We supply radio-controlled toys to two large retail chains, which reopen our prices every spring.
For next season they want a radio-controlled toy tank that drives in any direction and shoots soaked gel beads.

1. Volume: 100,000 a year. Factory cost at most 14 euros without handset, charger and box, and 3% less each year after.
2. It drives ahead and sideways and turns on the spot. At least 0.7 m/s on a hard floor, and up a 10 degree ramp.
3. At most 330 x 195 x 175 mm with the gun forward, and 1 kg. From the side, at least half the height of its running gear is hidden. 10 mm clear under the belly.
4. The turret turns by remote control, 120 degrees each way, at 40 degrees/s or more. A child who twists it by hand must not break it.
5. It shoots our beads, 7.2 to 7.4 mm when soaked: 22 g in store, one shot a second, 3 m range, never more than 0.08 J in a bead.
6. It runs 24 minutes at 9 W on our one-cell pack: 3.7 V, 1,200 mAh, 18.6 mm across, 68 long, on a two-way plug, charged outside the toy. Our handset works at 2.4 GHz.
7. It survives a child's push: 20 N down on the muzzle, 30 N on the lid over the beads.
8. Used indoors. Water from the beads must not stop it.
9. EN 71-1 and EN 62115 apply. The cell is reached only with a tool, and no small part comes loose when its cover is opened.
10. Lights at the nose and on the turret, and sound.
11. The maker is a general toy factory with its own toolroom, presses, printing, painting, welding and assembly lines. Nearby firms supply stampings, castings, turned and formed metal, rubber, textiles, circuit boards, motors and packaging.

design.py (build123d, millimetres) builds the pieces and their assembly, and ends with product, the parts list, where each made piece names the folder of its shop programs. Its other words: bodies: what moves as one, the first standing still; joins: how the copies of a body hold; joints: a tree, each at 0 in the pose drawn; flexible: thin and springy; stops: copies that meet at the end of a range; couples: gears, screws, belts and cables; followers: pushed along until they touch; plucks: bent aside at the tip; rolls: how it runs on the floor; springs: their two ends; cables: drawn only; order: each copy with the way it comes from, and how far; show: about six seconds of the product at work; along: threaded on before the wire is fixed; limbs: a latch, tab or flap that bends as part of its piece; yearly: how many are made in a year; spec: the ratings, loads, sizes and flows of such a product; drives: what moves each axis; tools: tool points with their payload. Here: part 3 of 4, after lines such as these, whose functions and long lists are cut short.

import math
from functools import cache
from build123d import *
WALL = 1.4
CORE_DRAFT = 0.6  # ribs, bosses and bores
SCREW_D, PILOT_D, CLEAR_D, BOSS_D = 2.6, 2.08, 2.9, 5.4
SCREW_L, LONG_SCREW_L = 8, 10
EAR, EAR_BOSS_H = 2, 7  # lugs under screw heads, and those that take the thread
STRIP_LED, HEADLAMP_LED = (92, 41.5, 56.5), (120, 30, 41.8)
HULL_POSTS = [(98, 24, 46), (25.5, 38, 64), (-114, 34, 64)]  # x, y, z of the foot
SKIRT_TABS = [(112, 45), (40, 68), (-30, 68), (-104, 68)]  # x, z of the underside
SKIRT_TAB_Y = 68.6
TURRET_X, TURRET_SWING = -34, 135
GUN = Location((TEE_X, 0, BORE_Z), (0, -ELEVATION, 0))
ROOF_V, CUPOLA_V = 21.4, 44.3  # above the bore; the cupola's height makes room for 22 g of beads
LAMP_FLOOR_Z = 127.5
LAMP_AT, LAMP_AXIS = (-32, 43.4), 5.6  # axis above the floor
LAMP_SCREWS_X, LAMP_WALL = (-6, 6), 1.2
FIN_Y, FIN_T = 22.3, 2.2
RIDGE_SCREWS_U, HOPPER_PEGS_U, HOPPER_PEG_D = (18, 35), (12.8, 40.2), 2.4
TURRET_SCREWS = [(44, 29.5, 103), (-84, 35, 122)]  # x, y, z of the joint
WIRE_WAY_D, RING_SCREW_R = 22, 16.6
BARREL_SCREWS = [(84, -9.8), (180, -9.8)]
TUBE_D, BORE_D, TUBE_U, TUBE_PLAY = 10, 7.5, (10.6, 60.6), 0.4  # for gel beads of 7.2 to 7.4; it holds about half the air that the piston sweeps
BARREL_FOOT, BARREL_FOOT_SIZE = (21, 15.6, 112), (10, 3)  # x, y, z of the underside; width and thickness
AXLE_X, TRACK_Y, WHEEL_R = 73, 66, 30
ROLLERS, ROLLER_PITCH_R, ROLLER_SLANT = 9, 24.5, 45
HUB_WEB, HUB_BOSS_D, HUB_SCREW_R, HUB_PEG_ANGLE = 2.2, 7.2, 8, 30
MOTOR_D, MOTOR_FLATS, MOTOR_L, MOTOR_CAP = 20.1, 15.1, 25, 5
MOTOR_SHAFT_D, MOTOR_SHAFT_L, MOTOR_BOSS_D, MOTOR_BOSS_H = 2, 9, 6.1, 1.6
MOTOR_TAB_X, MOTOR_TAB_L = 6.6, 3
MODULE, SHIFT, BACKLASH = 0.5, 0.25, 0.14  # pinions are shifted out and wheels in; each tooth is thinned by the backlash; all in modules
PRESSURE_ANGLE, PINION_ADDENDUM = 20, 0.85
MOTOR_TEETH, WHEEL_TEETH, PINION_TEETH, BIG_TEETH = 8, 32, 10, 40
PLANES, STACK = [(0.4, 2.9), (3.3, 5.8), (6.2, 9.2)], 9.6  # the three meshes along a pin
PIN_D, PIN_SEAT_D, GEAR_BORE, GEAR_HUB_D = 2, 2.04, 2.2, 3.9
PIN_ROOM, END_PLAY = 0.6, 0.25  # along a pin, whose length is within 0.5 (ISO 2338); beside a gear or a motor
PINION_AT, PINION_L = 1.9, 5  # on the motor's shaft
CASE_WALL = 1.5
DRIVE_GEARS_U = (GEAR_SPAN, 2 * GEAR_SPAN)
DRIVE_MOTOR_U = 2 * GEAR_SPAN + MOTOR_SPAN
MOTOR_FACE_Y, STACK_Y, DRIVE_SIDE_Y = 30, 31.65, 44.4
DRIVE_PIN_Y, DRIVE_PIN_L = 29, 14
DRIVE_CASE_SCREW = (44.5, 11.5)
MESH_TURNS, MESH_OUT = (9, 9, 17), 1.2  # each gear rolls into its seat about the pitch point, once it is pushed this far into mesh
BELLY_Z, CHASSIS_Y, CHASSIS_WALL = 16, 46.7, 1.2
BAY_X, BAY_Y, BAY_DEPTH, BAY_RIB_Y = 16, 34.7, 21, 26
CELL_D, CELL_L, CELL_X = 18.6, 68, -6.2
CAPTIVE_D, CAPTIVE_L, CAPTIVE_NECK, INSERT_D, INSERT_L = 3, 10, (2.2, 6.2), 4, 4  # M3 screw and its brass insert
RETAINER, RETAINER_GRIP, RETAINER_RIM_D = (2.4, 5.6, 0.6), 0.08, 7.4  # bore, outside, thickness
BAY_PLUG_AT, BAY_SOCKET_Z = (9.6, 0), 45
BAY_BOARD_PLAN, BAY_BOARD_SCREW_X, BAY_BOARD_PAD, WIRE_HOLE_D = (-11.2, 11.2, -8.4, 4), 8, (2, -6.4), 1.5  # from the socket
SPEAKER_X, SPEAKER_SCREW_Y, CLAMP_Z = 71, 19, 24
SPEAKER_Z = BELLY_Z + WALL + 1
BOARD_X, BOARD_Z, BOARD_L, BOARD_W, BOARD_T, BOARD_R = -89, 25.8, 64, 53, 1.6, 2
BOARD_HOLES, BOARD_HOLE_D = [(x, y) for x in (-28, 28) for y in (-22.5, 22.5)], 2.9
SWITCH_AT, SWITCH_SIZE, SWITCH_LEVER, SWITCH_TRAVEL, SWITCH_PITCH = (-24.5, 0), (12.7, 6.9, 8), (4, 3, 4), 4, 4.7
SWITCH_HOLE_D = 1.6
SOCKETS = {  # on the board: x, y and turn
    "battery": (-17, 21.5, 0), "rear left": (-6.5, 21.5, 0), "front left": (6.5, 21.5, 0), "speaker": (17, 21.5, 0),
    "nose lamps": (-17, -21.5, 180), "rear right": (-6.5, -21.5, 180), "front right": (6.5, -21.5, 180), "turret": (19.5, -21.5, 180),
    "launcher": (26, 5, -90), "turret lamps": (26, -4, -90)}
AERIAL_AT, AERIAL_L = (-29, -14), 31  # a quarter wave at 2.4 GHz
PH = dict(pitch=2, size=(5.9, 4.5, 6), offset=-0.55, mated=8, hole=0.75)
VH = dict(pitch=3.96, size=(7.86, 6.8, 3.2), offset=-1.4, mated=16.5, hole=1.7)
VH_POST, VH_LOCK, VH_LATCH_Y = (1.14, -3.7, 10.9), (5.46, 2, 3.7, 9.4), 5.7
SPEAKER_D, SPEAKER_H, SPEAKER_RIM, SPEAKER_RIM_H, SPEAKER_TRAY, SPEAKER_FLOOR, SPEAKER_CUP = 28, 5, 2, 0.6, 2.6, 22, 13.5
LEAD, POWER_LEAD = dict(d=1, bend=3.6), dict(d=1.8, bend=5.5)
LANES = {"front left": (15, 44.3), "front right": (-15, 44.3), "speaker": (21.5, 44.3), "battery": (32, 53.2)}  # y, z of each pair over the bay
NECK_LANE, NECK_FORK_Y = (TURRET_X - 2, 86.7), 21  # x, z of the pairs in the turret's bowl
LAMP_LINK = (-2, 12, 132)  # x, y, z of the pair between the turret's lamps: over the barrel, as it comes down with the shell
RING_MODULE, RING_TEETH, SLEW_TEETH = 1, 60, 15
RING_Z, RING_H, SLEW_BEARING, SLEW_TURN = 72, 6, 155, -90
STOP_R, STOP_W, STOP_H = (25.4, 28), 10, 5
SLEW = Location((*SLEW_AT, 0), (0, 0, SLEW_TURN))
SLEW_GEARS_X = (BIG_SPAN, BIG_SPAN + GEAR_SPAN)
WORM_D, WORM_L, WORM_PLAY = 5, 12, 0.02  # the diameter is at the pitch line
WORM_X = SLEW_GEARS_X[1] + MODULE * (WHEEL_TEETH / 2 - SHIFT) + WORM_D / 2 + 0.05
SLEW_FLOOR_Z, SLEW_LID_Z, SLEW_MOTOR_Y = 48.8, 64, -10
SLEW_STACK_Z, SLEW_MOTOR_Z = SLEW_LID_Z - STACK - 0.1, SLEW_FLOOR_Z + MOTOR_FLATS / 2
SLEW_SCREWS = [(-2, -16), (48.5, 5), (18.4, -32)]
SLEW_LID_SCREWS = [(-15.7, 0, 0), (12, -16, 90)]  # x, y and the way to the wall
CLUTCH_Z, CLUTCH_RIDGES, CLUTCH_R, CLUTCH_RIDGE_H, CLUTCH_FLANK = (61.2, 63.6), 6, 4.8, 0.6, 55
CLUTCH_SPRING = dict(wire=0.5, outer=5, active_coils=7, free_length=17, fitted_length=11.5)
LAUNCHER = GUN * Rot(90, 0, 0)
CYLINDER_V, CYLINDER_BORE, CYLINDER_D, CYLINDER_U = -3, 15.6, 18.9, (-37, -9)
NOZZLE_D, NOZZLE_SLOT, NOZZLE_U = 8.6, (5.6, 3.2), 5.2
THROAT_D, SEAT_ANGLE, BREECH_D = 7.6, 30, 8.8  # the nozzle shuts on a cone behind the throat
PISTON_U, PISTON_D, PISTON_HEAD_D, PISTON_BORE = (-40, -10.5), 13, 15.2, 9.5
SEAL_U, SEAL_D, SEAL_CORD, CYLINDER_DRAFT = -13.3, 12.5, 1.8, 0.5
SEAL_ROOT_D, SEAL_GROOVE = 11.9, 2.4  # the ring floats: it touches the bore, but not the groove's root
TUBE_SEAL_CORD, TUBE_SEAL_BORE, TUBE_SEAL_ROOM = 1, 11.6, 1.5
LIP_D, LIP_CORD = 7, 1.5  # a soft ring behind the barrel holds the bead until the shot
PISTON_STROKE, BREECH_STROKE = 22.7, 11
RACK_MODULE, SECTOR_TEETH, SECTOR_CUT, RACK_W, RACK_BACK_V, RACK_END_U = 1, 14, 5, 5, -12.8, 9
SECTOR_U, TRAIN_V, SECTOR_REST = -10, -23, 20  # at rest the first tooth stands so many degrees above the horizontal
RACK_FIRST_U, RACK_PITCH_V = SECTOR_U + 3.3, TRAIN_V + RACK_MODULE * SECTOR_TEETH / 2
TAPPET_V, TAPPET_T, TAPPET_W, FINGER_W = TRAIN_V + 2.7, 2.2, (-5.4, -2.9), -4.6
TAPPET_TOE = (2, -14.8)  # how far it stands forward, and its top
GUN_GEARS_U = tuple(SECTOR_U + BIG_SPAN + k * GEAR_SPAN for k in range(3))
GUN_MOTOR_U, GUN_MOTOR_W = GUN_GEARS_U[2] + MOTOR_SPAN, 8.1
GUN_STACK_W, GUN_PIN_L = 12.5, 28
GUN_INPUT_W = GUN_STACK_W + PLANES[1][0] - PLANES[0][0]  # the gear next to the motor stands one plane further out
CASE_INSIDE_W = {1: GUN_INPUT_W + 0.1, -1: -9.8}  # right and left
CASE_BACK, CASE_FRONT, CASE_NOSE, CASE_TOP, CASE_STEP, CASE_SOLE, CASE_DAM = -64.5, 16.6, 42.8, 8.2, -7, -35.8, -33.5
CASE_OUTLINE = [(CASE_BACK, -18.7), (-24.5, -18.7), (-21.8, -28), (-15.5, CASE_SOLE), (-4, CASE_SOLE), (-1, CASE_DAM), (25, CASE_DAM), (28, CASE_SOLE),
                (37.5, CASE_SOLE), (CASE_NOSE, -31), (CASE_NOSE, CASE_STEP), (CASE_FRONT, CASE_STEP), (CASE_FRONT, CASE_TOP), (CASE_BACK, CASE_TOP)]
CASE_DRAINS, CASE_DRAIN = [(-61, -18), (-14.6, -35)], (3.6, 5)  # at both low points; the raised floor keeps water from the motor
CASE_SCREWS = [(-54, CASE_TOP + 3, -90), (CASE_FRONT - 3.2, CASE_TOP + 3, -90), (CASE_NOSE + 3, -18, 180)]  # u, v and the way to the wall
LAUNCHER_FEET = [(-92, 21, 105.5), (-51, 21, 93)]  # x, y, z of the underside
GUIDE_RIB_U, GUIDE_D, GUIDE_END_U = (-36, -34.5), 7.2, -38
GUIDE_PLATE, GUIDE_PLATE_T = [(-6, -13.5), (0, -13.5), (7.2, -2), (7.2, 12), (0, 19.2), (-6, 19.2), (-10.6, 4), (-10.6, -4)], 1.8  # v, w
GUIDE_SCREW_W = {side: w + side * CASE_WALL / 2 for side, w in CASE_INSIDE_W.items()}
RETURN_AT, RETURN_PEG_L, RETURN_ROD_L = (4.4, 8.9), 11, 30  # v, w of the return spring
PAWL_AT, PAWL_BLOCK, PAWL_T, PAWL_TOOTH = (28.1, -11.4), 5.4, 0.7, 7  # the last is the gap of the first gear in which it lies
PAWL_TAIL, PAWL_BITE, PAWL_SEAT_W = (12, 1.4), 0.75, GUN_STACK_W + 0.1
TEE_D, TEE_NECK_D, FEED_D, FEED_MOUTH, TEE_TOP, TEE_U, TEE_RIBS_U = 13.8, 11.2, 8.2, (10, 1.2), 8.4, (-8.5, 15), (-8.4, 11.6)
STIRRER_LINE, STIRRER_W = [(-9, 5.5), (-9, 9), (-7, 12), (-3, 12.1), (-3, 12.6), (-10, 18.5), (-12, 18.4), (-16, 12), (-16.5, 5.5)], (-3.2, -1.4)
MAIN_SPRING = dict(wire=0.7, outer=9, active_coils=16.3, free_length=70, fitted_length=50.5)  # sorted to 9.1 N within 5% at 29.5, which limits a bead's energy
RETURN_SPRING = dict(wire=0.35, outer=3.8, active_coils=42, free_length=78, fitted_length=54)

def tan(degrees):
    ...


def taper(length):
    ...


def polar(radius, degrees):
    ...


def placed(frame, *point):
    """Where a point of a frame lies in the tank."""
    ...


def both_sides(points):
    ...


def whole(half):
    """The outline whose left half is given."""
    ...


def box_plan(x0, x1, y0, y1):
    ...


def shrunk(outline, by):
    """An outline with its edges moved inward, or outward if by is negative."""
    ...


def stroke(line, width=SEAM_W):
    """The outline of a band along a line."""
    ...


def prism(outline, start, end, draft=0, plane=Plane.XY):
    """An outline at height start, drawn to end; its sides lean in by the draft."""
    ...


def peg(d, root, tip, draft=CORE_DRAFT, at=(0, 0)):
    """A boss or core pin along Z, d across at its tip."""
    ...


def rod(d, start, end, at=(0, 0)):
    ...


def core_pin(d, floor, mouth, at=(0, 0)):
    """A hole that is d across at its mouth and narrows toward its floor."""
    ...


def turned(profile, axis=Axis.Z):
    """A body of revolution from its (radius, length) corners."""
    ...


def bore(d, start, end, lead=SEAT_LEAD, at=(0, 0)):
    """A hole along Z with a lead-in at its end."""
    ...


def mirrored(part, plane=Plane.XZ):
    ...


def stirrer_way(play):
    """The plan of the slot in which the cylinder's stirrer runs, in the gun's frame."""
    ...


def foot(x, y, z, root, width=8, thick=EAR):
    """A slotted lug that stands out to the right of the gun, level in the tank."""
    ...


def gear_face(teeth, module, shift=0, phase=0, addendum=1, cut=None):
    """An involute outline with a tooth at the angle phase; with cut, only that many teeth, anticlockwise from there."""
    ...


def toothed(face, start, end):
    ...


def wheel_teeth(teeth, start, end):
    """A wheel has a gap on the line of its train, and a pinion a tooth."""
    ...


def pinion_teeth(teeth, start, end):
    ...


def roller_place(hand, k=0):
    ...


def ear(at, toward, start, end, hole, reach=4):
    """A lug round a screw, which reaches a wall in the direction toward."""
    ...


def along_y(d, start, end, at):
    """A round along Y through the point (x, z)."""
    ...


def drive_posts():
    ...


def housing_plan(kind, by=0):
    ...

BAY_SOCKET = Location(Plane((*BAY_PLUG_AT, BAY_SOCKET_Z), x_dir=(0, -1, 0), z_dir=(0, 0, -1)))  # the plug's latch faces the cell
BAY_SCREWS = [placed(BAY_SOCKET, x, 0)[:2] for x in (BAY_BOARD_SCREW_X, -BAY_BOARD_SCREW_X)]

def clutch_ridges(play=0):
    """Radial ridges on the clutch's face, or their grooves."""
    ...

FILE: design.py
@cache
def make_clutch_wheel():
    """A spring presses its ridges into the pinion; they ride out when the turret is forced."""
    with BuildPart() as wheel:
        add([wheel_teeth(BIG_TEETH, *CLUTCH_Z), rod(7.6, CLUTCH_Z[0] - 0.6, CLUTCH_Z[0]), *clutch_ridges()])
        add(rod(GEAR_BORE, CLUTCH_Z[0] - 1, CLUTCH_Z[1]), mode=Mode.SUBTRACT)
    return wheel.part


@cache
def make_clutch_pinion():
    low = RING_Z - RING_H
    with BuildPart() as pinion:
        add(toothed(gear_face(SLEW_TEETH, RING_MODULE, SHIFT, SLEW_BEARING + 180 - SLEW_TURN), low, RING_Z))
        add(rod(2 * CLUTCH_R, CLUTCH_Z[1], low))
        add(turned([(2.3, RING_Z), (2.4, low + 0.6), (4.2, low + 0.6), (4.3, RING_Z)]), mode=Mode.SUBTRACT)
        add(rod(4.6, RING_Z - 1, RING_Z + 0.15))
        add([rod(GEAR_BORE, CLUTCH_Z[1], RING_Z + 1), *clutch_ridges(0.03)], mode=Mode.SUBTRACT)
    return pinion.part


@cache
def make_ring_gear():
    """Screwed under the turret's neck, which it traps in the deck; its lug meets the ends of the hull's stop."""
    low = RING_Z - RING_H
    with BuildPart() as ring:
        add(toothed(gear_face(RING_TEETH, RING_MODULE, -SHIFT, SLEW_BEARING + 180 / RING_TEETH), low, RING_Z))
        add(peg(RING_MODULE * RING_TEETH - 7, low, RING_Z - WALL, 1), mode=Mode.SUBTRACT)
        add(bore(WIRE_WAY_D + 3.05, RING_Z - WALL, RING_Z), mode=Mode.SUBTRACT)
        with PolarLocations(RING_SCREW_R, 3):
            add(rod(CLEAR_D, low, RING_Z), mode=Mode.SUBTRACT)
        add(prism(box_plan(*STOP_R, -STOP_W / 2, STOP_W / 2), RING_Z, RING_Z + STOP_H))
    return ring.part


# Launcher, in its own frame

def along_u(profile, v=CYLINDER_V, w=0):
    """A body of revolution from (radius, u) corners, parallel to the bore."""
    return Pos(0, v, w) * turned(profile, Axis.X)


def round_u(d, start, end, v=CYLINDER_V):
    return along_u([(0, start), (d / 2, start), (d / 2, end), (0, end)], v)


@cache
def make_sector_gear():
    """Five coarse teeth draw the piston; the second is wider, and draws the cylinder too."""
    step, (near, far) = 360 / SECTOR_TEETH, (GUN_STACK_W - w for w in PLANES[2][::-1])
    first = SECTOR_REST - (SECTOR_CUT - 1) * step
    with BuildPart() as gear:
        add(wheel_teeth(BIG_TEETH, near, far))
        add(toothed(gear_face(SECTOR_TEETH, RACK_MODULE, 0, first, cut=SECTOR_CUT), -RACK_W / 2, near))
        with Locations(Rot(0, 0, SECTOR_REST - step)):
            add(toothed(gear_face(SECTOR_TEETH, RACK_MODULE, cut=1), FINGER_W, -RACK_W / 2) & prism(box_plan(4.6, 9, -1.3, 1.3), FINGER_W, 0))
        add(turned([(2.2, -RACK_W / 2), (2.3, near + 0.8), (4.3, near + 0.8), (4.4, -RACK_W / 2)]), mode=Mode.SUBTRACT)
        add(rod(GEAR_BORE, -RACK_W, far), mode=Mode.SUBTRACT)
    return gear.part


def piston_bore(back):
    seat = PISTON_U[1] - 1.7
    return along_u([(0, back), (PISTON_BORE / 2 + taper(seat - back), back), (PISTON_BORE / 2, seat), (0, seat)])


@cache
def make_piston():
    """A hollow piston with a groove for its O-ring; the rack runs forward under the cylinder."""
    (back, front), body, head = PISTON_U, PISTON_D / 2, PISTON_HEAD_D / 2
    near, far = SEAL_U - SEAL_GROOVE / 2, SEAL_U + SEAL_GROOVE / 2
    root, tip, lean = RACK_PITCH_V + 1.25 * RACK_MODULE, RACK_PITCH_V - RACK_MODULE, tan(PRESSURE_ANGLE)
    half = RACK_MODULE * (math.pi / 2 - BACKLASH) / 2
    teeth = [(RACK_FIRST_U + k * math.pi * RACK_MODULE + side * (half + lean * (v - RACK_PITCH_V)), v)
             for k in range(SECTOR_CUT) for side, v in ((-1, root), (-1, tip), (1, tip), (1, root))]
    link = CYLINDER_U[0] - 0.3
    arm = [(back, CYLINDER_V - body + 1), (back, tip), (link, tip), (link + 2, root), *teeth, (teeth[-1][0], RACK_BACK_V),
           (link, RACK_BACK_V), (link, CYLINDER_V - body + 1)]
    with BuildPart() as piston:
        add(along_u([(0, back), (body, back), (body, near - 2), (head, near - 1.2), (head, near - 0.1), (SEAL_ROOT_D / 2, near), (SEAL_ROOT_D / 2, far),
                     (head, far + 0.1), (head, front - 0.5), (head - 0.4, front - 0.2), (0, front)]))
        add(prism(arm, -RACK_W / 2, RACK_W / 2))
        add(piston_bore(back), mode=Mode.SUBTRACT)
    return piston.part


def cylinder_bore(back):
    """The piston's bore with its lead-in."""
    head = PISTON_U[1]
    mouth = CYLINDER_BORE / 2 + (head - back - 1) * tan(CYLINDER_DRAFT)
    return along_u([(0, back), (mouth + 0.45, back), (mouth, back + 1), (CYLINDER_BORE / 2, head), (0, head)])


def seat_u(d):
    """Where the cone on which the nozzle shuts is d across."""
    return NOZZLE_U - (d - THROAT_D) / 2 / tan(SEAT_ANGLE)


def air_way(by=0):
    """A slot, which a bead cannot plug while the piston draws air."""
    with BuildPart() as way:
        with BuildSketch(Plane.YZ.offset(NOZZLE_U)):
            SlotOverall(*(size + 2 * by for size in NOZZLE_SLOT), rotation=90)
        extrude(amount=PISTON_U[1] - NOZZLE_U, taper=-CORE_DRAFT)
    return way.part


@cache
def make_cylinder():
    """It slides with its nozzle to open the breech; the tappet hangs down to the sector gear, and the stirrer stands up into the hopper."""
    (back, front), (v, w), outer = CYLINDER_U, RETURN_AT, CYLINDER_D / 2
    lug, tip = CASE_BACK + RETURN_SPRING["fitted_length"], NOZZLE_D - 2 * taper(NOZZLE_U - front)
    with BuildPart() as cylinder:
        add(along_u([(0, back), (outer - taper(front - back), back), (outer, front), (0, front)]))
        add(along_u([(0, front), (NOZZLE_D / 2, front), (tip / 2, seat_u(tip)), (THROAT_D / 2, NOZZLE_U), (0, NOZZLE_U)], 0))
        add(prism(box_plan(TAPPET_V, CYLINDER_V - 6, *TAPPET_W), front - TAPPET_T, front, plane=Plane.YZ))
        add(prism(box_plan(TAPPET_V, TAPPET_TOE[1], *TAPPET_W), front, front + TAPPET_TOE[0], plane=Plane.YZ))
        add(prism(stroke([(v - 3, w - 3.6), (v, w)], 4), lug, front, plane=Plane.YZ))
        add(along_u([(0, front), (2, front), (2, lug), (1.4, lug), (1.4 - taper(RETURN_PEG_L), lug - RETURN_PEG_L + 0.4),
                     (1, lug - RETURN_PEG_L), (0, lug - RETURN_PEG_L)], v, w))
        blade = [prism(box_plan(0, 20, *STIRRER_W), front, end, CORE_DRAFT, Plane.YZ) for end in (back, NOZZLE_U)]
        add([prism(STIRRER_LINE, *STIRRER_W) & half for half in blade])
        add([cylinder_bore(back), air_way()], mode=Mode.SUBTRACT)
    return cylinder.part


@cache
def make_spring_guide():
    """End cap, screwed on once the case is shut: it guides and compresses both springs, and stops the piston."""
    back, r, boss, seat = CASE_BACK - GUIDE_PLATE_T, GUIDE_D / 2, PISTON_D / 2, PISTON_U[0] - PISTON_STROKE
    tip, end = r - taper(GUIDE_END_U - seat), CASE_BACK + RETURN_ROD_L
    with BuildPart() as guide:
        add(prism(GUIDE_PLATE, back, CASE_BACK, plane=Plane.YZ))
        add(along_u([(0, CASE_BACK), (boss, CASE_BACK), (boss, seat - 0.4), (boss - 0.4, seat), (r, seat),
                     (tip, GUIDE_END_U - 0.5), (tip - 0.3, GUIDE_END_U), (0, GUIDE_END_U)]))
        add(along_u([(0, CASE_BACK), (1.4, CASE_BACK), (1.4 - taper(RETURN_ROD_L), end - 0.5), (0.7, end), (0, end)], *RETURN_AT))
        add(along_u([(0, back), (boss - 1.5, back), (boss - 1.6, CASE_BACK), (r - 1.3, CASE_BACK), (tip - 1.35, GUIDE_END_U), (0, GUIDE_END_U)]), mode=Mode.SUBTRACT)
        add([Plane.YZ * rod(CLEAR_D, back, CASE_BACK, (CYLINDER_V, w)) for w in GUIDE_SCREW_W.values()], mode=Mode.SUBTRACT)
    return guide.part

def feed_way(top):
    """Its cone takes up the hopper's offset, so that nothing has to enter as the shell goes on."""
    (mouth, depth), r = FEED_MOUTH, FEED_D / 2
    return Rot(-90, 0, 0) * turned([(0, 0), (r, 0), (r + taper(TEE_TOP), TEE_TOP - depth), (mouth / 2, TEE_TOP), (mouth / 2 + taper(top - TEE_TOP), top), (0, top)])


@cache
def make_feed_tee():
    """The breech: the nozzle shuts on its cone, lip ring and barrel are seated in front, and beads drop in from above."""
    (back, front), seat, r = TEE_U, TUBE_U[0] - LIP_CORD, TEE_D / 2
    breech, socket, ring = BREECH_D / 2, TUBE_D / 2 + 0.08, front - TUBE_SEAL_ROOM
    with BuildPart() as tee:
        add(along_u([(0, back), (r - taper(back), back), (r, 0), (r - taper(front), front), (0, front)], 0))
        add(along_y(TEE_NECK_D, 0, TEE_TOP, (0, 0)))
        add(along_u([(0, back), (breech + 0.4, back), (breech + taper(NOZZLE_U - back), back + 0.4), (breech, seat_u(BREECH_D)), (THROAT_D / 2, NOZZLE_U),
                     (THROAT_D / 2 + taper(seat - NOZZLE_U), seat), (socket, seat), (socket + taper(ring - seat), ring), (TUBE_SEAL_BORE / 2, ring),
                     (TUBE_SEAL_BORE / 2 + taper(TUBE_SEAL_ROOM), front), (0, front)], 0), mode=Mode.SUBTRACT)
        add(feed_way(TEE_TOP + 1), mode=Mode.SUBTRACT)
    return tee.part


@cache
def make_pawl():
    """A leaf that trails over the first gear and keeps the spring from driving the train backward; its tail lies against the case's wall."""
    (u, v), half = PAWL_AT, PAWL_BLOCK / 2
    gap = PAWL_TOOTH * 360 / WHEEL_TEETH
    at = lambda r, a: tuple(Vector(GUN_GEARS_U[1], TRAIN_V) + Vector(polar(r, a)))[:2]
    crest = MODULE * (WHEEL_TEETH / 2 + 1 - SHIFT)
    knee = at(crest + 0.15, gap - 5)
    leaf = [(u, v - 1), knee, at(crest - PAWL_BITE, gap + 0.4), at(crest - PAWL_BITE, gap + 1.2), at(crest + 0.75, gap + 1.2),
            (knee[0], knee[1] + PAWL_T * 1.1), (u, v - 1 + PAWL_T * 1.1)]
    near, far = (GUN_STACK_W - w for w in PLANES[0][::-1])
    with BuildPart() as pawl:
        add(prism(box_plan(u - half, u + half, v - half, v + half), near, PAWL_SEAT_W))
        add([prism(leaf, near, far), prism(box_plan(u - PAWL_TAIL[0], u, v + half - PAWL_TAIL[1], v + half), near, PAWL_SEAT_W)])
        add(rod(CLEAR_D, near, PAWL_SEAT_W, PAWL_AT), mode=Mode.SUBTRACT)
    return pawl.part


def motor_pocket(by=0):
    half_u, half_v = MOTOR_FLATS / 2 + 0.2, MOTOR_D / 2 + 0.2
    right = [(half_u, half_v - 3.1), (half_u - 3.4, half_v)]
    return shrunk([(GUN_MOTOR_U + u, TRAIN_V + v) for u, v in whole(right + [(-u, v) for u, v in right[::-1]])], -by)


def case_rib(side, top, *box):
    return prism(box_plan(*box), CASE_INSIDE_W[side], top, CORE_DRAFT)


def launcher_seats():
    """Half-round seats for the spring guide, the tee, its neck and the inner barrel; the stirrer's slot and the drains."""
    length, width = CASE_DRAIN
    slot = box_plan(stirrer_way(0.5)[0][0], CYLINDER_U[1] + 0.4, CASE_TOP - 2, CASE_TOP + 1)
    return [round_u(PISTON_D + 0.2, CASE_BACK - 1, CASE_BACK + 2), round_u(TEE_D + 0.1, CYLINDER_U[1], TEE_U[1] + 0.02, 0),
            along_y(TEE_NECK_D + 0.1, 0, TEE_TOP, (0, 0)), round_u(TUBE_D + 0.2, TEE_U[1], CASE_FRONT + 1, 0), prism(slot, STIRRER_W[0] - 0.4, 0),
            *(prism(box_plan(u - length / 2, u + length / 2, v - 2.5, v + 2.5), -width / 2, width / 2) for u, v in CASE_DRAINS)]


def return_notch(start, end, top):
    """The return spring's way through a wall of the right half."""
    (v, w), r = RETURN_AT, RETURN_SPRING["outer"] / 2
    return prism(box_plan(start - 1, end + 1, v - r - 0.4, top), 0, w + r + 0.3, CORE_DRAFT)


def guide_pilot(side):
    return Plane.YZ * core_pin(PILOT_D, CASE_BACK + SCREW_L - 1, CASE_BACK, (CYLINDER_V, GUIDE_SCREW_W[side]))


def launcher_case(side):
    """What both halves have: walls, the guides of cylinder and rack, the tee's seats, a boss for the spring guide and two feet."""
    inside, roof, back = CASE_INSIDE_W[side], CASE_TOP - 0.8, CASE_BACK
    guide = case_rib(side, 0, *GUIDE_RIB_U, RACK_BACK_V + 2, roof)
    with BuildPart() as case:
        add(prism(CASE_OUTLINE, 0, inside + side * CASE_WALL, CORE_DRAFT))
        add(prism(shrunk(CASE_OUTLINE, CASE_WALL), 0, inside, CORE_DRAFT), mode=Mode.SUBTRACT)
        add([guide - return_notch(*GUIDE_RIB_U, CASE_TOP) if side > 0 else guide, *(case_rib(side, 0, u, u + WALL, -8.5, roof) for u in TEE_RIBS_U)])
        add(case_rib(side, side * (RACK_W / 2 + 0.25), back + 0.8, GUIDE_RIB_U[1], RACK_BACK_V - 1.8, RACK_BACK_V - 0.4))
        add(along_u([(0, back), (BOSS_D / 2, back), (BOSS_D / 2, back + SCREW_L - 0.6), (0, back + SCREW_L + 0.8)], w=GUIDE_SCREW_W[side]))
        add([round_u(CYLINDER_D, GUIDE_RIB_U[0] - 1, GUIDE_RIB_U[1] + 1), guide_pilot(side), *launcher_seats()], mode=Mode.SUBTRACT)
        for x, y, z in LAUNCHER_FEET:
            lug = Rot(-90, 0, 0) * foot(x, y, z, abs(inside) + 0.8)
            add(lug if side > 0 else mirrored(lug, Plane.XY))
    return case.part


@cache
def make_launcher_case_right():
    inside, pins = CASE_INSIDE_W[1], [(u, TRAIN_V) for u in (SECTOR_U, *GUN_GEARS_U)]
    end, boss, (pawl_u, pawl_v) = CASE_INSIDE_W[-1] + GUN_PIN_L + PIN_ROOM, MOTOR_BOSS_D / 2 + 0.05, PAWL_AT
    mouths = [GUN_STACK_W - PLANES[2][0] + 0.15, GUN_STACK_W + 0.1, GUN_STACK_W + 0.1, inside]
    with BuildPart() as case:
        add(launcher_case(1))
        add(return_notch(CASE_BACK, CASE_BACK + 1, CASE_TOP - CASE_WALL - 0.05), mode=Mode.SUBTRACT)
        # Seats of the four pins, and room for the end of the motor's shaft
        add([peg(4.6, inside, end + 1.1, at=at) for at in (*pins, (GUN_MOTOR_U, TRAIN_V))])
        add([peg(d, inside, mouth, at=at) for d, mouth, at in zip((4.6, GEAR_HUB_D, GEAR_HUB_D), mouths, pins)])
        add([peg(PIN_SEAT_D, 0, end, at=at) + bore(PIN_D, mouth + 2, mouth, 0.4, at) for mouth, at in zip(mouths, pins)], mode=Mode.SUBTRACT)
        add(peg(MOTOR_SHAFT_D + 0.7, inside, end, at=(GUN_MOTOR_U, TRAIN_V)), mode=Mode.SUBTRACT)
        # Three ribs centre the motor's boss and hold the motor down
        add([case_rib(1, GUN_MOTOR_W, GUN_MOTOR_U - 0.7, GUN_MOTOR_U + 0.7, TRAIN_V + way * (boss - 0.05), TRAIN_V + way * 8) for way in (1, -1)])
        add(case_rib(1, GUN_MOTOR_W, GUN_MOTOR_U + boss - 0.05, CASE_NOSE - 0.8, TRAIN_V - 0.7, TRAIN_V + 0.7))
        # The pawl's boss stands on both sides of the wall
        add(case_rib(1, PAWL_SEAT_W, pawl_u - BOSS_D / 2, pawl_u + BOSS_D / 2, pawl_v - BOSS_D / 2, CASE_STEP - 0.8))
        add(peg(BOSS_D, inside, PAWL_SEAT_W + SCREW_L + 0.9, at=PAWL_AT))
        add(core_pin(PILOT_D, PAWL_SEAT_W + SCREW_L - 0.3, PAWL_SEAT_W, PAWL_AT), mode=Mode.SUBTRACT)
        add([ear((u, v), toward, 0, EAR, CLEAR_D) for u, v, toward in CASE_SCREWS])
    return case.part


@cache
def make_launcher_case_left():
    inside, seat = CASE_INSIDE_W[-1], GUN_MOTOR_W - MOTOR_L - END_PLAY
    stop, rail = CYLINDER_U[1] - TAPPET_T - BREECH_STROKE, RACK_BACK_V - 1.8
    with BuildPart() as case:
        add(launcher_case(-1))
        # The motor's cup, open at the end for the terminals
        add([prism(motor_pocket(1.4), inside, 0, CORE_DRAFT), prism(motor_pocket(1.35), inside - CASE_WALL, seat - CASE_WALL, CORE_DRAFT)])
        for u, w in zip((SECTOR_U, *GUN_GEARS_U), (-RACK_W / 2, GUN_STACK_W - STACK, GUN_STACK_W - STACK, GUN_INPUT_W - STACK)):
            add(peg(4.1, inside, w - END_PLAY, at=(u, TRAIN_V)))
            add(peg(PIN_D, w, inside, at=(u, TRAIN_V)), mode=Mode.SUBTRACT)
        add([prism(motor_pocket(), 0, seat, CORE_DRAFT), prism(box_plan(GUN_MOTOR_U - 3.3, GUN_MOTOR_U + 3.3, TRAIN_V - 8.2, TRAIN_V + 8.2), seat, seat - 2)],
            mode=Mode.SUBTRACT)
        # Backing of the rack, and the tappet's rail and stop
        add([case_rib(-1, 0, SECTOR_U + 3, RACK_END_U, RACK_BACK_V + 0.15, RACK_BACK_V + 1.5),
             case_rib(-1, -RACK_W / 2 - 0.25, SECTOR_U + 3, RACK_END_U, rail + 0.4, RACK_BACK_V + 0.6)])
        add([case_rib(-1, TAPPET_W[0] - 0.25, stop - 0.5, SECTOR_U + 3.5, rail, RACK_BACK_V - 0.4),
             case_rib(-1, TAPPET_W[1] - 0.1, stop - 1.4, stop + 0.05, rail - 2.4, RACK_BACK_V - 0.4)])
        add([ear((u, v), toward, 0, -EAR_BOSS_H, PILOT_D) for u, v, toward in CASE_SCREWS])
    return case.part


# The boards and the bought parts

def board_pin_holes():
    """Place and size of each hole for a socket's, the switch's or the aerial's lead."""
    holes = [((SWITCH_AT[0] + k * SWITCH_PITCH, SWITCH_AT[1]), SWITCH_HOLE_D) for k in (-1, 0, 1)] + [(AERIAL_AT, 0.8)]
    for name, (x, y, turn) in SOCKETS.items():
        kind = VH if name == "battery" else PH
        holes += [(placed(Location((x, y, 0), (0, 0, turn)), side * kind["pitch"] / 2, 0)[:2], kind["hole"]) for side in (-1, 1)]
    return holes


def make_main_board():
    with BuildPart() as board:
        with BuildSketch():
            RectangleRounded(BOARD_L, BOARD_W, BOARD_R)
            for at, d in [*((at, BOARD_HOLE_D) for at in BOARD_HOLES), *board_pin_holes()]:
                with Locations(at):
                    Circle(d / 2, mode=Mode.SUBTRACT)
        extrude(amount=BOARD_T)
    return board.part


def make_bay_board():
    """Carries the battery's socket, and takes the two leads to the main board."""
    (left, right, back, front), (pad_x, pad_y) = BAY_BOARD_PLAN, BAY_BOARD_PAD
    with BuildPart() as board:
        with BuildSketch():
            with Locations((0, (back + front) / 2)):
                RectangleRounded(right - left, front - back, BOARD_R)
            for x, y, d in ((BAY_BOARD_SCREW_X, 0, BOARD_HOLE_D), (VH["pitch"] / 2, 0, VH["hole"]), (pad_x, pad_y, WIRE_HOLE_D)):
                with Locations((x, y), (-x, y)):
                    Circle(d / 2, mode=Mode.SUBTRACT)
        extrude(amount=BOARD_T)
    return board.part


def make_socket():
    """JST PH two-way header, with a slot for the plug's key."""
    with BuildPart() as socket:
        add(prism(housing_plan(PH), 0, PH["size"][2]))
        add([prism(housing_plan(PH, -0.6), 1.5, 10), prism(box_plan(-0.6, 0.6, 0, 4), 2, 10)], mode=Mode.SUBTRACT)
        add([rod(0.6, -3.4, PH["size"][2] - 1, (side * PH["pitch"] / 2, 0)) for side in (1, -1)])
    return socket.part


def make_plug():
    height = PH["size"][2]
    with BuildPart() as plug:
        add([prism(housing_plan(PH, -0.6), 1.5, PH["mated"]), prism(housing_plan(PH, -0.1), height + 1, PH["mated"])])
        add(prism(box_plan(-0.5, 0.5, 0, PH["offset"] + PH["size"][1] / 2 - 0.1), 2.5, height + 1))
        add([rod(0.6, 0, height - 0.5, (side * PH["pitch"] / 2, 0)) for side in (1, -1)], mode=Mode.SUBTRACT)
    return plug.part


def make_power_socket():
    """JST VH two-way header: two posts on a base, and the wall that keys and locks the plug."""
    width, near, far, height = VH_LOCK
    with BuildPart() as socket:
        add([prism(housing_plan(VH), 0, VH["size"][2]), prism(box_plan(-width / 2, width / 2, near, far), 0, height)])
        add([rod(*VH_POST, (side * VH["pitch"] / 2, 0)) for side in (1, -1)])
    return socket.part


def make_power_plug():
    """Its latch lets go when the end by the leads is pressed."""
    (_, near, far, height), (d, _, top), end = VH_LOCK, VH_POST, VH["mated"]
    latch = [(near, height + 0.5), (far + 0.1, height + 0.5), (far + 0.1, height - 4), (far + 1.1, height - 4), (VH_LATCH_Y, end), (VH_LATCH_Y - 1.2, end),
             (far + 0.1, height + 2), (near, height + 2)]
    with BuildPart() as plug:
        add([prism(housing_plan(VH), VH["size"][2], end), prism(latch, -2, 2, plane=Plane.YZ)])
        add([rod(d, 0, top + 0.5, (side * VH["pitch"] / 2, 0)) for side in (1, -1)], mode=Mode.SUBTRACT)
    return plug.part


def make_aerial():
    """Solid wire in a sleeve."""
    with BuildPart() as aerial:
        add([rod(0.6, -BOARD_T - 1, 0), rod(1.2, 0, AERIAL_L)])
    return aerial.part


def make_battery():
    """An 18650 cell and its protection circuit in a sleeve."""
    with BuildPart() as pack:
        Cylinder(CELL_D / 2, CELL_L)
        fillet(pack.edges().filter_by(GeomType.CIRCLE), 1)
    return pack.part


def make_switch_body():
    (length, width, height), (along, wide, _) = SWITCH_SIZE, SWITCH_LEVER
    with BuildPart() as body:
        with Locations((0, 0, height / 2)):
            Box(length - 0.4, width - 0.4, height)
            with Locations((0, 0, 0.4)):
                Box(length, width, height - 0.8)
        with Locations((0, 0, height)):
            Box(along + SWITCH_TRAVEL + 0.2, wide + 0.2, 2, mode=Mode.SUBTRACT)
        with Locations(*((k * SWITCH_PITCH, 0, -1.2) for k in (-1, 0, 1))):
            Box(1.2, 0.4, 4)
    return body.part


def make_switch_lever():
    """Drawn switched on."""
    along, wide, out = SWITCH_LEVER
    with BuildPart() as lever:
        with Locations((SWITCH_TRAVEL / 2, 0, SWITCH_SIZE[2] - 0.95)):
            Box(along, wide, out + 0.95, align=(Align.CENTER, Align.CENTER, Align.MIN))
    return lever.part


def make_speaker_basket():
    a, b, g = SPEAKER_D / 2 - SPEAKER_RIM - 0.8, SPEAKER_FLOOR / 2, -SPEAKER_RIM_H
    with BuildPart() as basket:
        add(turned([(0, -SPEAKER_TRAY), (b, -SPEAKER_TRAY), (a, g), (SPEAKER_D / 2, g), (SPEAKER_D / 2, g - 0.5),
                    (a + 0.5, g - 0.5), (b + 0.4, -SPEAKER_TRAY - 0.5), (0, -SPEAKER_TRAY - 0.5)]))
        with PolarLocations((SPEAKER_CUP + SPEAKER_FLOOR) / 4, 6):
            Cylinder(1.1, 20, mode=Mode.SUBTRACT)
        add(rod(SPEAKER_CUP, -SPEAKER_H, -SPEAKER_TRAY))
        fillet(basket.edges().group_by(Axis.Z)[0], 0.5)
    return basket.part


def make_speaker_cone():
    rim, coil, g, low = SPEAKER_D / 2 - SPEAKER_RIM, SPEAKER_CUP * 0.36, -SPEAKER_RIM_H, 0.6 - SPEAKER_TRAY
    skin = [(rim - 0.02, g), (rim - 2.8, g), (coil, low), (coil / 2, low + 0.9), (0, low + 1.2)]
    return turned(skin + [(r, z + 0.25) for r, z in skin[::-1]])


def make_speaker_gasket():
    return turned(box_plan(SPEAKER_D / 2 - SPEAKER_RIM, SPEAKER_D / 2, -SPEAKER_RIM_H, 0))


SPEAKER_PADS = [(side * SPEAKER_CUP / 10, -(SPEAKER_FLOOR + SPEAKER_CUP) / 4, -SPEAKER_TRAY - 1.3) for side in (1, -1)]


def make_speaker_terminals():
    _, y, z = SPEAKER_PADS[0]
    with BuildPart() as terminals:
        add(prism(box_plan(-2.55, 2.55, y - 1.8, y + 1.8), z + 0.2, z + 0.8))
        add([rod(2.2, z, z + 0.2, pad[:2]) for pad in SPEAKER_PADS])
    return terminals.part


def make_motor_can():
    with BuildPart() as can:
        for less, top, length in ((0, 0, MOTOR_L - MOTOR_CAP), (1, MOTOR_CAP - MOTOR_L, MOTOR_CAP)):
            with BuildSketch(Plane.XY.offset(top)):
                Circle((MOTOR_D - less) / 2)
                Rectangle(MOTOR_D, MOTOR_FLATS - less, mode=Mode.INTERSECT)
            extrude(amount=-length)
        fillet(can.faces().sort_by(Axis.Z)[-1].edges(), 0.9)
        add([rod(MOTOR_BOSS_D, 0, MOTOR_BOSS_H), rod(MOTOR_BOSS_D, -MOTOR_L, -MOTOR_L - MOTOR_TAB_L / 2)])
        add(rod(MOTOR_SHAFT_D + 0.04, -MOTOR_BOSS_H - 1, MOTOR_BOSS_H), mode=Mode.SUBTRACT)
        with Locations((MOTOR_TAB_X, 0, -MOTOR_L), (-MOTOR_TAB_X, 0, -MOTOR_L)):
            Box(0.4, 2, MOTOR_TAB_L, align=(Align.CENTER, Align.CENTER, Align.MAX))
    return can.part


def make_motor_shaft():
    r = MOTOR_SHAFT_D / 2
    return turned([(0, -MOTOR_BOSS_H - 0.9), (r, -MOTOR_BOSS_H - 0.9), (r, MOTOR_SHAFT_L - 0.2), (r - 0.2, MOTOR_SHAFT_L), (0, MOTOR_SHAFT_L)])


def make_motor_pinion():
    with BuildPart() as pinion:
        add(pinion_teeth(MOTOR_TEETH, PINION_AT, PINION_AT + PINION_L))
        add(rod(MOTOR_SHAFT_D - 0.04, 0, 10), mode=Mode.SUBTRACT)
    return pinion.part


def make_worm():
    """One right-hand start, drawn in the motor's frame; its thread lies on +x where it meets the wheel."""
    lead, lean, mesh = math.pi * MODULE, tan(PRESSURE_ANGLE), -SLEW_MOTOR_Y
    root, tip, half = WORM_D / 2 - 1.25 * MODULE, WORM_D / 2 + MODULE, (math.pi * MODULE / 2 - WORM_PLAY) / 2
    start = mesh - 3 * lead
    with BuildPart() as turn:
        with BuildSketch(Plane.XZ):
            Polygon(*((r, side * (half + lean * (WORM_D / 2 - r))) for r, side in ((root - 0.1, -1), (tip, -1), (tip, 1), (root - 0.1, 1))), align=None)
        sweep(path=Helix(lead, lead, WORM_D / 2, mode=Mode.PRIVATE), is_frenet=True)
    with BuildPart() as worm:
        with Locations(Rot(0, 0, 90)):
            add(rod(2 * root, PINION_AT, PINION_AT + WORM_L))
        for k in range(5):
            add(Pos(0, 0, start + k * lead) * turn.part)
        add(rod(MOTOR_SHAFT_D - 0.04, 0, 20), mode=Mode.SUBTRACT)
    return worm.part


def make_screw(length):
    """Pan-head screw for plastics."""
    r = SCREW_D / 2
    with BuildPart() as screw:
        add(turned([(0, -length), (0.25, -length), (r, 2.08 - length), (r, 0), (2.45, 0), (2.45, 1.25), (1.65, 2.16), (0, 2.16)]))
        with Locations((0, 0, 2.16)):
            Box(2.4, 0.5, 2, mode=Mode.SUBTRACT)
            Box(0.5, 2.4, 2, mode=Mode.SUBTRACT)
    return screw.part


def make_door_screw():
    """M3 captive screw: a pan head to ISO 7045, a neck, and thread at the end only."""
    r, (neck, length) = CAPTIVE_D / 2, CAPTIVE_NECK
    with BuildPart() as screw:
        add(turned([(0, -CAPTIVE_L), (r - 0.35, -CAPTIVE_L), (r, 0.35 - CAPTIVE_L), (r, -length), (neck / 2, -length), (neck / 2, 0),
                    (2.8, 0), (2.8, 1.1), (1.6, 2.4), (0, 2.4)]))
        with Locations((0, 0, 2.4)):
            Box(2.8, 0.6, 2.6, mode=Mode.SUBTRACT)
            Box(0.6, 2.8, 2.6, mode=Mode.SUBTRACT)
    return screw.part


def make_door_insert():
    return turned(box_plan(CAPTIVE_D / 2, INSERT_D / 2, -INSERT_L, 0))


def make_retaining_washer():
    """The screw's thread is driven through it once; from then on it keeps the screw in the door."""
    inner, outer, thickness = RETAINER
    return turned(box_plan(inner / 2, outer / 2, 0, thickness))


def make_pin(length):
    r = PIN_D / 2
    return turned([(0, 0), (r - 0.2, 0), (r, 0.2), (r, length - 0.2), (r - 0.2, length), (0, length)])


def make_washer():
    return turned(box_plan(1.1, 2.5, 0, 0.3))


def make_o_ring(inner, cord):
    with BuildPart() as ring:
        Torus((inner + cord) / 2, cord / 2)
    return ring.part


def make_led():
    with BuildPart() as led:
        add([rod(3.8, 0, 1), rod(3, 1, 3.66), prism(box_plan(-1.5, 1.5, -0.25, 0.25), -4, 0)])
        with Locations((0, 0, 3.66)):
            Sphere(1.5)
    return led.part


def coil(spring):
    return turned(box_plan(spring["outer"] / 2 - spring["wire"], spring["outer"] / 2, 0, spring["fitted_length"]))


def make_main_spring():
    return coil(MAIN_SPRING)


def make_return_spring():
    return coil(RETURN_SPRING)


def make_clutch_spring():
    return coil(CLUTCH_SPRING)


# Where the copies stand

UP, DOWN, AHEAD, LEFT, RIGHT = (0, 0, 1), (0, 0, -1), (1, 0, 0), (0, 1, 0), (0, -1, 0)
FLIP, QUARTER = Rot(180, 0, 0), Rot(0, 0, 90)
CORNERS = {"front left": (1, 1), "front right": (1, -1), "rear left": (-1, 1), "rear right": (-1, -1)}
BOARD = Pos(BOARD_X, 0, BOARD_Z)
BAY_BOARD = BAY_SOCKET * Pos(0, 0, -BOARD_T)
SWITCH = BOARD * Pos(*SWITCH_AT) * FLIP
SPEAKER = Location(Plane((SPEAKER_X, 0, SPEAKER_Z), x_dir=LEFT, z_dir=DOWN))
CELL_Z = BELLY_Z + (WALL + BAY_DEPTH) / 2


def facing(frame, way=UP):
    """Where a direction of a frame points in the tank."""
    return tuple(Vector(placed(frame, *way)) - frame.position)


def on_train(corner, u, y):
    end, side = CORNERS[corner]
    return Location(Plane((end * (AXLE_X - u), side * y, WHEEL_R), x_dir=(-end, 0, 0), z_dir=(0, side, 0)))


def on_bore(u, v, w=0):
    return LAUNCHER * Pos(u, v, w) * Rot(0, 90, 0)


HANDS = {corner: end * side for corner, (end, side) in CORNERS.items()}
WHEELS = {corner: Location(Plane((end * AXLE_X, side * TRACK_Y, WHEEL_R), x_dir=DOWN, z_dir=(0, side, 0))) for corner, (end, side) in CORNERS.items()}
DRIVE_CASES = {"front": Location((AXLE_X, 0, WHEEL_R), (0, 0, 180)), "rear": Pos(-AXLE_X, 0, WHEEL_R)}
MOTORS = {corner: on_train(corner, DRIVE_MOTOR_U, MOTOR_FACE_Y) * QUARTER for corner in CORNERS}
MOTORS["launcher"] = LAUNCHER * Pos(GUN_MOTOR_U, TRAIN_V, GUN_MOTOR_W) * QUARTER
MOTORS["turret"] = SLEW * Location(Plane((WORM_X, SLEW_MOTOR_Y, SLEW_MOTOR_Z), x_dir=(-1, 0, 0), z_dir=LEFT))
SECOND_GEARS, FIRST_GEARS = ({**{corner: on_train(corner, u, STACK_Y) for corner in CORNERS},
                              "launcher": LAUNCHER * Pos(gun_u, TRAIN_V, GUN_STACK_W) * FLIP, "turret": SLEW * Pos(x, 0, SLEW_STACK_Z)}
                             for u, gun_u, x in zip(DRIVE_GEARS_U, GUN_GEARS_U, SLEW_GEARS_X))
INPUT_GEAR = LAUNCHER * Pos(GUN_GEARS_U[2], TRAIN_V, GUN_INPUT_W) * FLIP
BOARD_SOCKETS = {name: BOARD * Location((x, y, BOARD_T), (0, 0, turn)) for name, (x, y, turn) in SOCKETS.items()}
LAMP_LED_Z = LAMP_FLOOR_Z - WALL - 1

# The copies of each piece that stands in many places, by the place; they are numbered in this order
PLACES = {
    "Hub half A": {corner: [WHEELS[corner] * FLIP, WHEELS[corner]] for corner in CORNERS if HANDS[corner] > 0},
    "Hub half B": {corner: [WHEELS[corner] * FLIP, WHEELS[corner]] for corner in CORNERS if HANDS[corner] < 0},
    **{piece: {corner: [WHEELS[corner] * roller_place(HANDS[corner], k) for k in range(ROLLERS)] for corner in CORNERS} for piece in ("Roller", "Roller core")},
    "Stub axle": {corner: [WHEELS[corner]] for corner in CORNERS},
    "Axle gear": {corner: [on_train(corner, 0, STACK_Y)] for corner in CORNERS},
    "Second gear": {train: [place] for train, place in SECOND_GEARS.items()},
    "First gear": {train: [place] for train, place in {**FIRST_GEARS, "input": INPUT_GEAR}.items()},
    "Motor": {train: [place] for train, place in MOTORS.items()},
    "Motor shaft": {train: [place] for train, place in MOTORS.items()},
    "Motor pinion": {train: [place] for train, place in MOTORS.items() if train != "turret"},
    "Drive gear pin": {corner: [on_train(corner, u, DRIVE_PIN_Y) for u in DRIVE_GEARS_U] for corner in CORNERS},
    "Drive case half": {end: [place, place * FLIP] for end, place in DRIVE_CASES.items()},
    "Turret gear pin": {"turret": [SLEW * Pos(x, 0, SLEW_FLOOR_Z) for x in SLEW_GEARS_X]},
    "Launcher gear pin": {"launcher": [LAUNCHER * Pos(u, TRAIN_V, CASE_INSIDE_W[-1]) for u in (SECTOR_U, *GUN_GEARS_U)]},
    "Side lamp": {"shell": [Pos(*at, LAMP_FLOOR_Z) for at in both_sides([LAMP_AT])]},
    "Face fin": {"shell": [Pos(0, y, 0) for y in (FIN_Y, -FIN_Y)]},
    "LED": {"strips": [Pos(x, y, z - 1) for x, y, z in both_sides([STRIP_LED])],
            "headlamps": [Location(Plane((x - 1, y, z), x_dir=LEFT, z_dir=AHEAD)) for x, y, z in both_sides([HEADLAMP_LED])],
            "shell": [Pos(*at, LAMP_LED_Z) for at in both_sides([LAMP_AT])]},
    "Socket": {name: [place] for name, place in BOARD_SOCKETS.items() if name != "battery"},
    "Plug": {name: [place] for name, place in BOARD_SOCKETS.items() if name != "battery"},
    "Power socket": {"battery": [BOARD_SOCKETS["battery"]], "bay": [BAY_SOCKET]},
    "Power plug": {"battery": [BOARD_SOCKETS["battery"]], "bay": [BAY_SOCKET]},
    "Screw": {**{corner: [WHEELS[corner] * turn * Pos(0, -HANDS[corner] * HUB_SCREW_R, HUB_WEB) for turn in (FLIP, Location())] for corner in CORNERS},
              "board": [BOARD * Pos(*at, BOARD_T) for at in BOARD_HOLES],
              "bay": [Pos(*at, BAY_SOCKET_Z + BOARD_T) for at in BAY_SCREWS],
              "speaker": [Pos(SPEAKER_X, y, CLAMP_Z + EAR) for y in (SPEAKER_SCREW_Y, -SPEAKER_SCREW_Y)],
              "hull": [Pos(x, y, z - EAR) * FLIP for x, y, z in both_sides(HULL_POSTS)],
              "skirts": [Pos(x, y, z) * FLIP for y in (SKIRT_TAB_Y, -SKIRT_TAB_Y) for x, z in SKIRT_TABS],
              **{end: [place * turn * Pos(*DRIVE_CASE_SCREW, -EAR) * FLIP for turn in (FLIP, Location())] for end, place in DRIVE_CASES.items()},
              "lid": [SLEW * Pos(x, y, SLEW_LID_Z + WALL) for x, y, _ in SLEW_LID_SCREWS],
              "ring": [Pos(TURRET_X, 0) * Pos(*polar(RING_SCREW_R, k * 120), RING_Z - WALL) * FLIP for k in range(3)],
              "shell": [Pos(x, y, z - EAR) * FLIP for x, y, z in both_sides(TURRET_SCREWS)],
              "lamps": [Pos(x + along, y, LAMP_FLOOR_Z - WALL) * FLIP for x, y in both_sides([LAMP_AT]) for along in LAMP_SCREWS_X],
              "barrel": [LAUNCHER * Pos(*at, EAR) for at in BARREL_SCREWS],
              "launcher": [LAUNCHER * Pos(u, v, EAR) for u, v, _ in CASE_SCREWS],
              "guide": [on_bore(CASE_BACK - GUIDE_PLATE_T, CYLINDER_V, w) * FLIP for w in GUIDE_SCREW_W.values()],
              "launcher feet": [Pos(x, y, z + EAR) for x, y, z in both_sides(LAUNCHER_FEET)]},
    "Long screw": {"drives": [Pos(*at, WHEEL_R + EAR) for at in drive_posts()],
                   "turret drive": [SLEW * Pos(*at, SLEW_LID_Z - EAR) * FLIP for at in SLEW_SCREWS],
                   "pawl": [LAUNCHER * Pos(*PAWL_AT, GUN_STACK_W - PLANES[0][1]) * FLIP],
                   "barrel feet": [Pos(x, y, z + BARREL_FOOT_SIZE[1]) for x, y, z in both_sides([BARREL_FOOT])],
                   "hopper": [GUN * Pos(u, 0, ROOF_V - 2 * WALL) * FLIP for u in RIDGE_SCREWS_U]},
}


def places(piece):
    return [place for group in PLACES[piece].values() for place in group]


def copies(piece, *where):
    """The names of a piece's copies at these places."""
    keys = [key for key, group in PLACES[piece].items() for _ in group]
    return [f"{piece}-{k + 1}" for k, key in enumerate(keys) if key in where]


def copy_at(piece, where):
    return copies(piece, where)[0]


def hub_halves(corner):
    return copies("Hub half A" if HANDS[corner] > 0 else "Hub half B", corner)


# Wiring

def wire(colour, corners, bodies="frame", kind=LEAD):
    """A lead along straight runs with round corners; bodies names what carries each corner."""
    points = [Vector(p) for p in corners]
    bodies = [bodies] * len(points) if isinstance(bodies, str) else bodies
    ways = [(b - a).normalized() for a, b in zip(points, points[1:])]
    through = [(bodies[0], points[0], ways[0])]
    for body, point, before, after in zip(bodies[1:], points[1:], ways, ways[1:]):
        back = kind["bend"] * tan(before.get_angle(after) / 2)
        through += [(body, point - before * back, before), (body, point + after * back, after)] if back > 0.01 else [(body, point, after)]
    through.append((bodies[-1], points[-1], ways[-1]))
    return {"d": kind["d"], "finish": f"{colour} plastic",
            "through": [[body, [round(c, 2) for c in p], [round(c, 3) for c in way]] for body, p, way in through]}


def from_plug(name, pole, lane):
    """The first two corners of a lead: its place in the plug, and the lane above it."""
    kind = VH if name == "battery" else PH
    x, y, z = placed(BOARD_SOCKETS[name], -pole * kind["pitch"] / 2, 0, kind["mated"])
    return [(x, y, z), (x, y, lane)]


def motor_tab(train, pole):
    return placed(MOTORS[train], pole * MOTOR_TAB_X, 0, 0.3 - MOTOR_L - MOTOR_TAB_L)


def led_lead(place, pole, out):
    """The end of a lamp's lead, and a point so far behind it."""
    return [placed(place, pole * 1.25, 0, -4 - back) for back in (0, out)]

def hull_leads(pole):
    """Corners of the leads to the wheel motors, the turret motor, the speaker and the nose lamps."""
    apart, runs = 0.55 * pole, []
    for corner, (end, side) in CORNERS.items():
        x, y, z = motor_tab(corner, pole)
        high = math.copysign(apart, z - WHEEL_R)
        across_y, lane = LANES["front left" if side > 0 else "front right"]
        way = [(-72, across_y, lane + high), (18, across_y, lane + high)] if end > 0 else [(-80, y, lane + high)]
        runs.append([*from_plug(corner, pole, lane + high), *way, (x - 11.6 + high, y, lane + high), (x - 11.6 + high, y, z), (x, y, z)])
    # The turret motor's pair doubles back, so that the hull can be lifted to reach the plugs
    (x, y, z), lane = motor_tab("turret", pole), 42.4 - apart
    runs.append([*from_plug("turret", pole, lane), (-40, SOCKETS["turret"][1], lane), (-40, -31, lane), (-109, -31, lane),
                 (x - 9.5, y, lane), (x - 9.5, y, z), (x, y, z)])
    (x, y, z), (across_y, lane) = placed(SPEAKER, *SPEAKER_PADS[pole < 0]), LANES["speaker"]
    runs.append([*from_plug("speaker", pole, lane + apart), (40, across_y, lane + apart), (x, y, lane + apart), (x, y, z)])
    strips = [led_lead(place, pole, 6.5) for place in PLACES["LED"]["strips"]]
    heads, lane = [led_lead(place, pole, 6.5 + apart) for place in PLACES["LED"]["headlamps"]], 45.6 - apart
    runs.append([*from_plug("nose lamps", pole, lane), (-97, -26.5, lane), (72, -26.5, lane), *strips[1][::-1]])
    return [*runs, [*strips[1], *heads[1][::-1]], [*heads[1], *heads[0][::-1]], [*heads[0], *strips[0][::-1]]]


def battery_leads(pole):
    """Corners of the lead between the two boards, and of the cell's own, which is long enough to take the cell out."""
    apart, (across_y, lane) = 0.95 * pole, LANES["battery"]
    (x, y, z), lane = placed(BAY_BOARD, -pole * BAY_BOARD_PAD[0], BAY_BOARD_PAD[1]), lane - apart
    link = [*from_plug("battery", pole, lane), (-95, across_y, lane), (x, across_y, lane), (x, y, lane), (x, y, z)]
    (x, y, z), low = placed(BAY_SOCKET, -pole * VH["pitch"] / 2, 0, VH["mated"]), 21.2 + apart
    skin = CELL_X + math.sqrt((CELL_D / 2) ** 2 - (CELL_Z - low) ** 2)
    return [link, [(x, y, z), (x, y, low), (16.2, 26, low), (3.2, 26, low), (3.2, -25, low), (skin, -30, low)]]


def neck_lead(name, side, pole, ends):
    """Corners and bodies of a lead that loops over the bay and rises near the turret's axis, where it twists as the turret turns."""
    (near, lane), outward = NECK_LANE, 0.55 * pole * side
    y = side * 3.5 + 0.55 * pole
    frame = [*from_plug(name, pole, 45.3), (-6, y, 45.3), (-6, y, 57), (near, y, 57)]
    turret = [(near, y, lane - outward), (near, side * (28 + outward), lane - outward), *ends]
    return frame + turret, ["frame"] * len(frame) + ["turret"] * len(turret)


def leads(pole):
    """All the leads of one pole: 1 is plus, -1 is minus."""
    colour, apart = "red" if pole > 0 else "black", 0.55 * pole
    (x, y, z), lamps = motor_tab("launcher", pole), [led_lead(place, pole, 7 + apart) for place in PLACES["LED"]["shell"]]
    return [*(wire(colour, run) for run in hull_leads(pole)), *(wire(colour, run, kind=POWER_LEAD) for run in battery_leads(pole)),
            wire(colour, *neck_lead("launcher", 1, pole, [(x, y + 4.6, z), (x, y, z)])),
            wire(colour, *neck_lead("turret lamps", -1, pole, [(NECK_LANE[0], apart - 28, 104), *lamps[1][::-1]])),
            wire(colour, [*lamps[1], *((LAMP_LINK[0] + apart, side * LAMP_LINK[1], LAMP_LINK[2]) for side in (-1, 1)), *lamps[0][::-1]], "turret")]


# Order of assembly

def put(what, way=UP, travel=None):
    step = {"put": [what] if isinstance(what, str) else list(what)}
    return step | {"from": [round(c, 5) for c in way], "travel": travel} if travel else step


def group(name, *steps):
    return {"group": name, "steps": list(steps)}


def screws(piece, where, travel=14):
    """Steps that drive the screws of one place, each along its own axis."""
    ways = {}
    for name, place in zip(copies(piece, where), PLACES[piece][where]):
        ways.setdefault(tuple(round(c, 5) for c in facing(place)), []).append(name)
    return [put(names, way, travel) for way, names in ways.items()]


def motor_steps(train):
    on_shaft = "Worm-1" if train == "turret" else copy_at("Motor pinion", train)
    return group(f"{train} motor", put([copy_at("Motor", train), copy_at("Motor shaft", train)]), put(on_shaft, facing(MOTORS[train]), 12))


def corner_steps(corner):
    """A wheel on its axle: each roller slides along its own axis into its pocket, and lies in a nest until the hub is shut. Its motor, and each gear on its pin."""
    out, inward = facing(WHEELS[corner]), facing(WHEELS[corner], DOWN)
    inner, outer = hub_halves(corner)
    ways = [facing(place, (0, 0, HANDS[corner])) for place in PLACES["Roller"][corner]]
    rollers = [group(f"{corner} roller {k + 1}", put(core), put(tyre, way, 30))  # the tyre is moulded on
               for k, (core, tyre, way) in enumerate(zip(copies("Roller core", corner), copies("Roller", corner), ways))]
    gears = [group(f"{corner} {gear.lower()}", put(copy_at(gear, corner)), put(pin, inward, 16))
             for gear, pin in zip(("Second gear", "First gear"), copies("Drive gear pin", corner))]
    return [*rollers, motor_steps(corner), *gears,
            group(f"{corner} wheel", put(inner), put(copy_at("Stub axle", corner), out, 45),
                  *(put(f"@{roller['group']}", way, 40) for roller, way in zip(rollers, ways)),
                  put(outer, out, 25), *screws("Screw", corner, 24), put(copy_at("Axle gear", corner), inward, 18))]


def mesh_steps(corner):
    """Motor, gears and wheel go into the lower case one by one; each comes down beside the pinion before it, and rolls into its seat."""
    end, steps = CORNERS[corner][0], [put(f"@{corner} motor", UP, 25)]
    for name, u, angle in zip(("first gear", "second gear", "wheel"), (*DRIVE_GEARS_U[::-1], 0), MESH_TURNS):
        turn = {"at": list(on_train(corner, u + MODULE * WHEEL_TEETH / 2, STACK_Y).position), "axis": [0, -end, 0], "angle": angle}
        steps.append(put(f"@{corner} {name}") | {"turn": turn, "path": [[end * MESH_OUT, 0, 0.4], [0, 0, 45]]})
    return steps


def drive_steps(end):
    """The lower case lies on a block at axle height, so that the wheels stand on the bench until it is screwed shut."""
    lower, upper = copies("Drive case half", end)
    return [*corner_steps(f"{end} left"), *corner_steps(f"{end} right"),
            group(f"{end} drive", put(lower), *mesh_steps(f"{end} left"), *mesh_steps(f"{end} right"), put(upper, UP, 45), *screws("Screw", end, 20))]
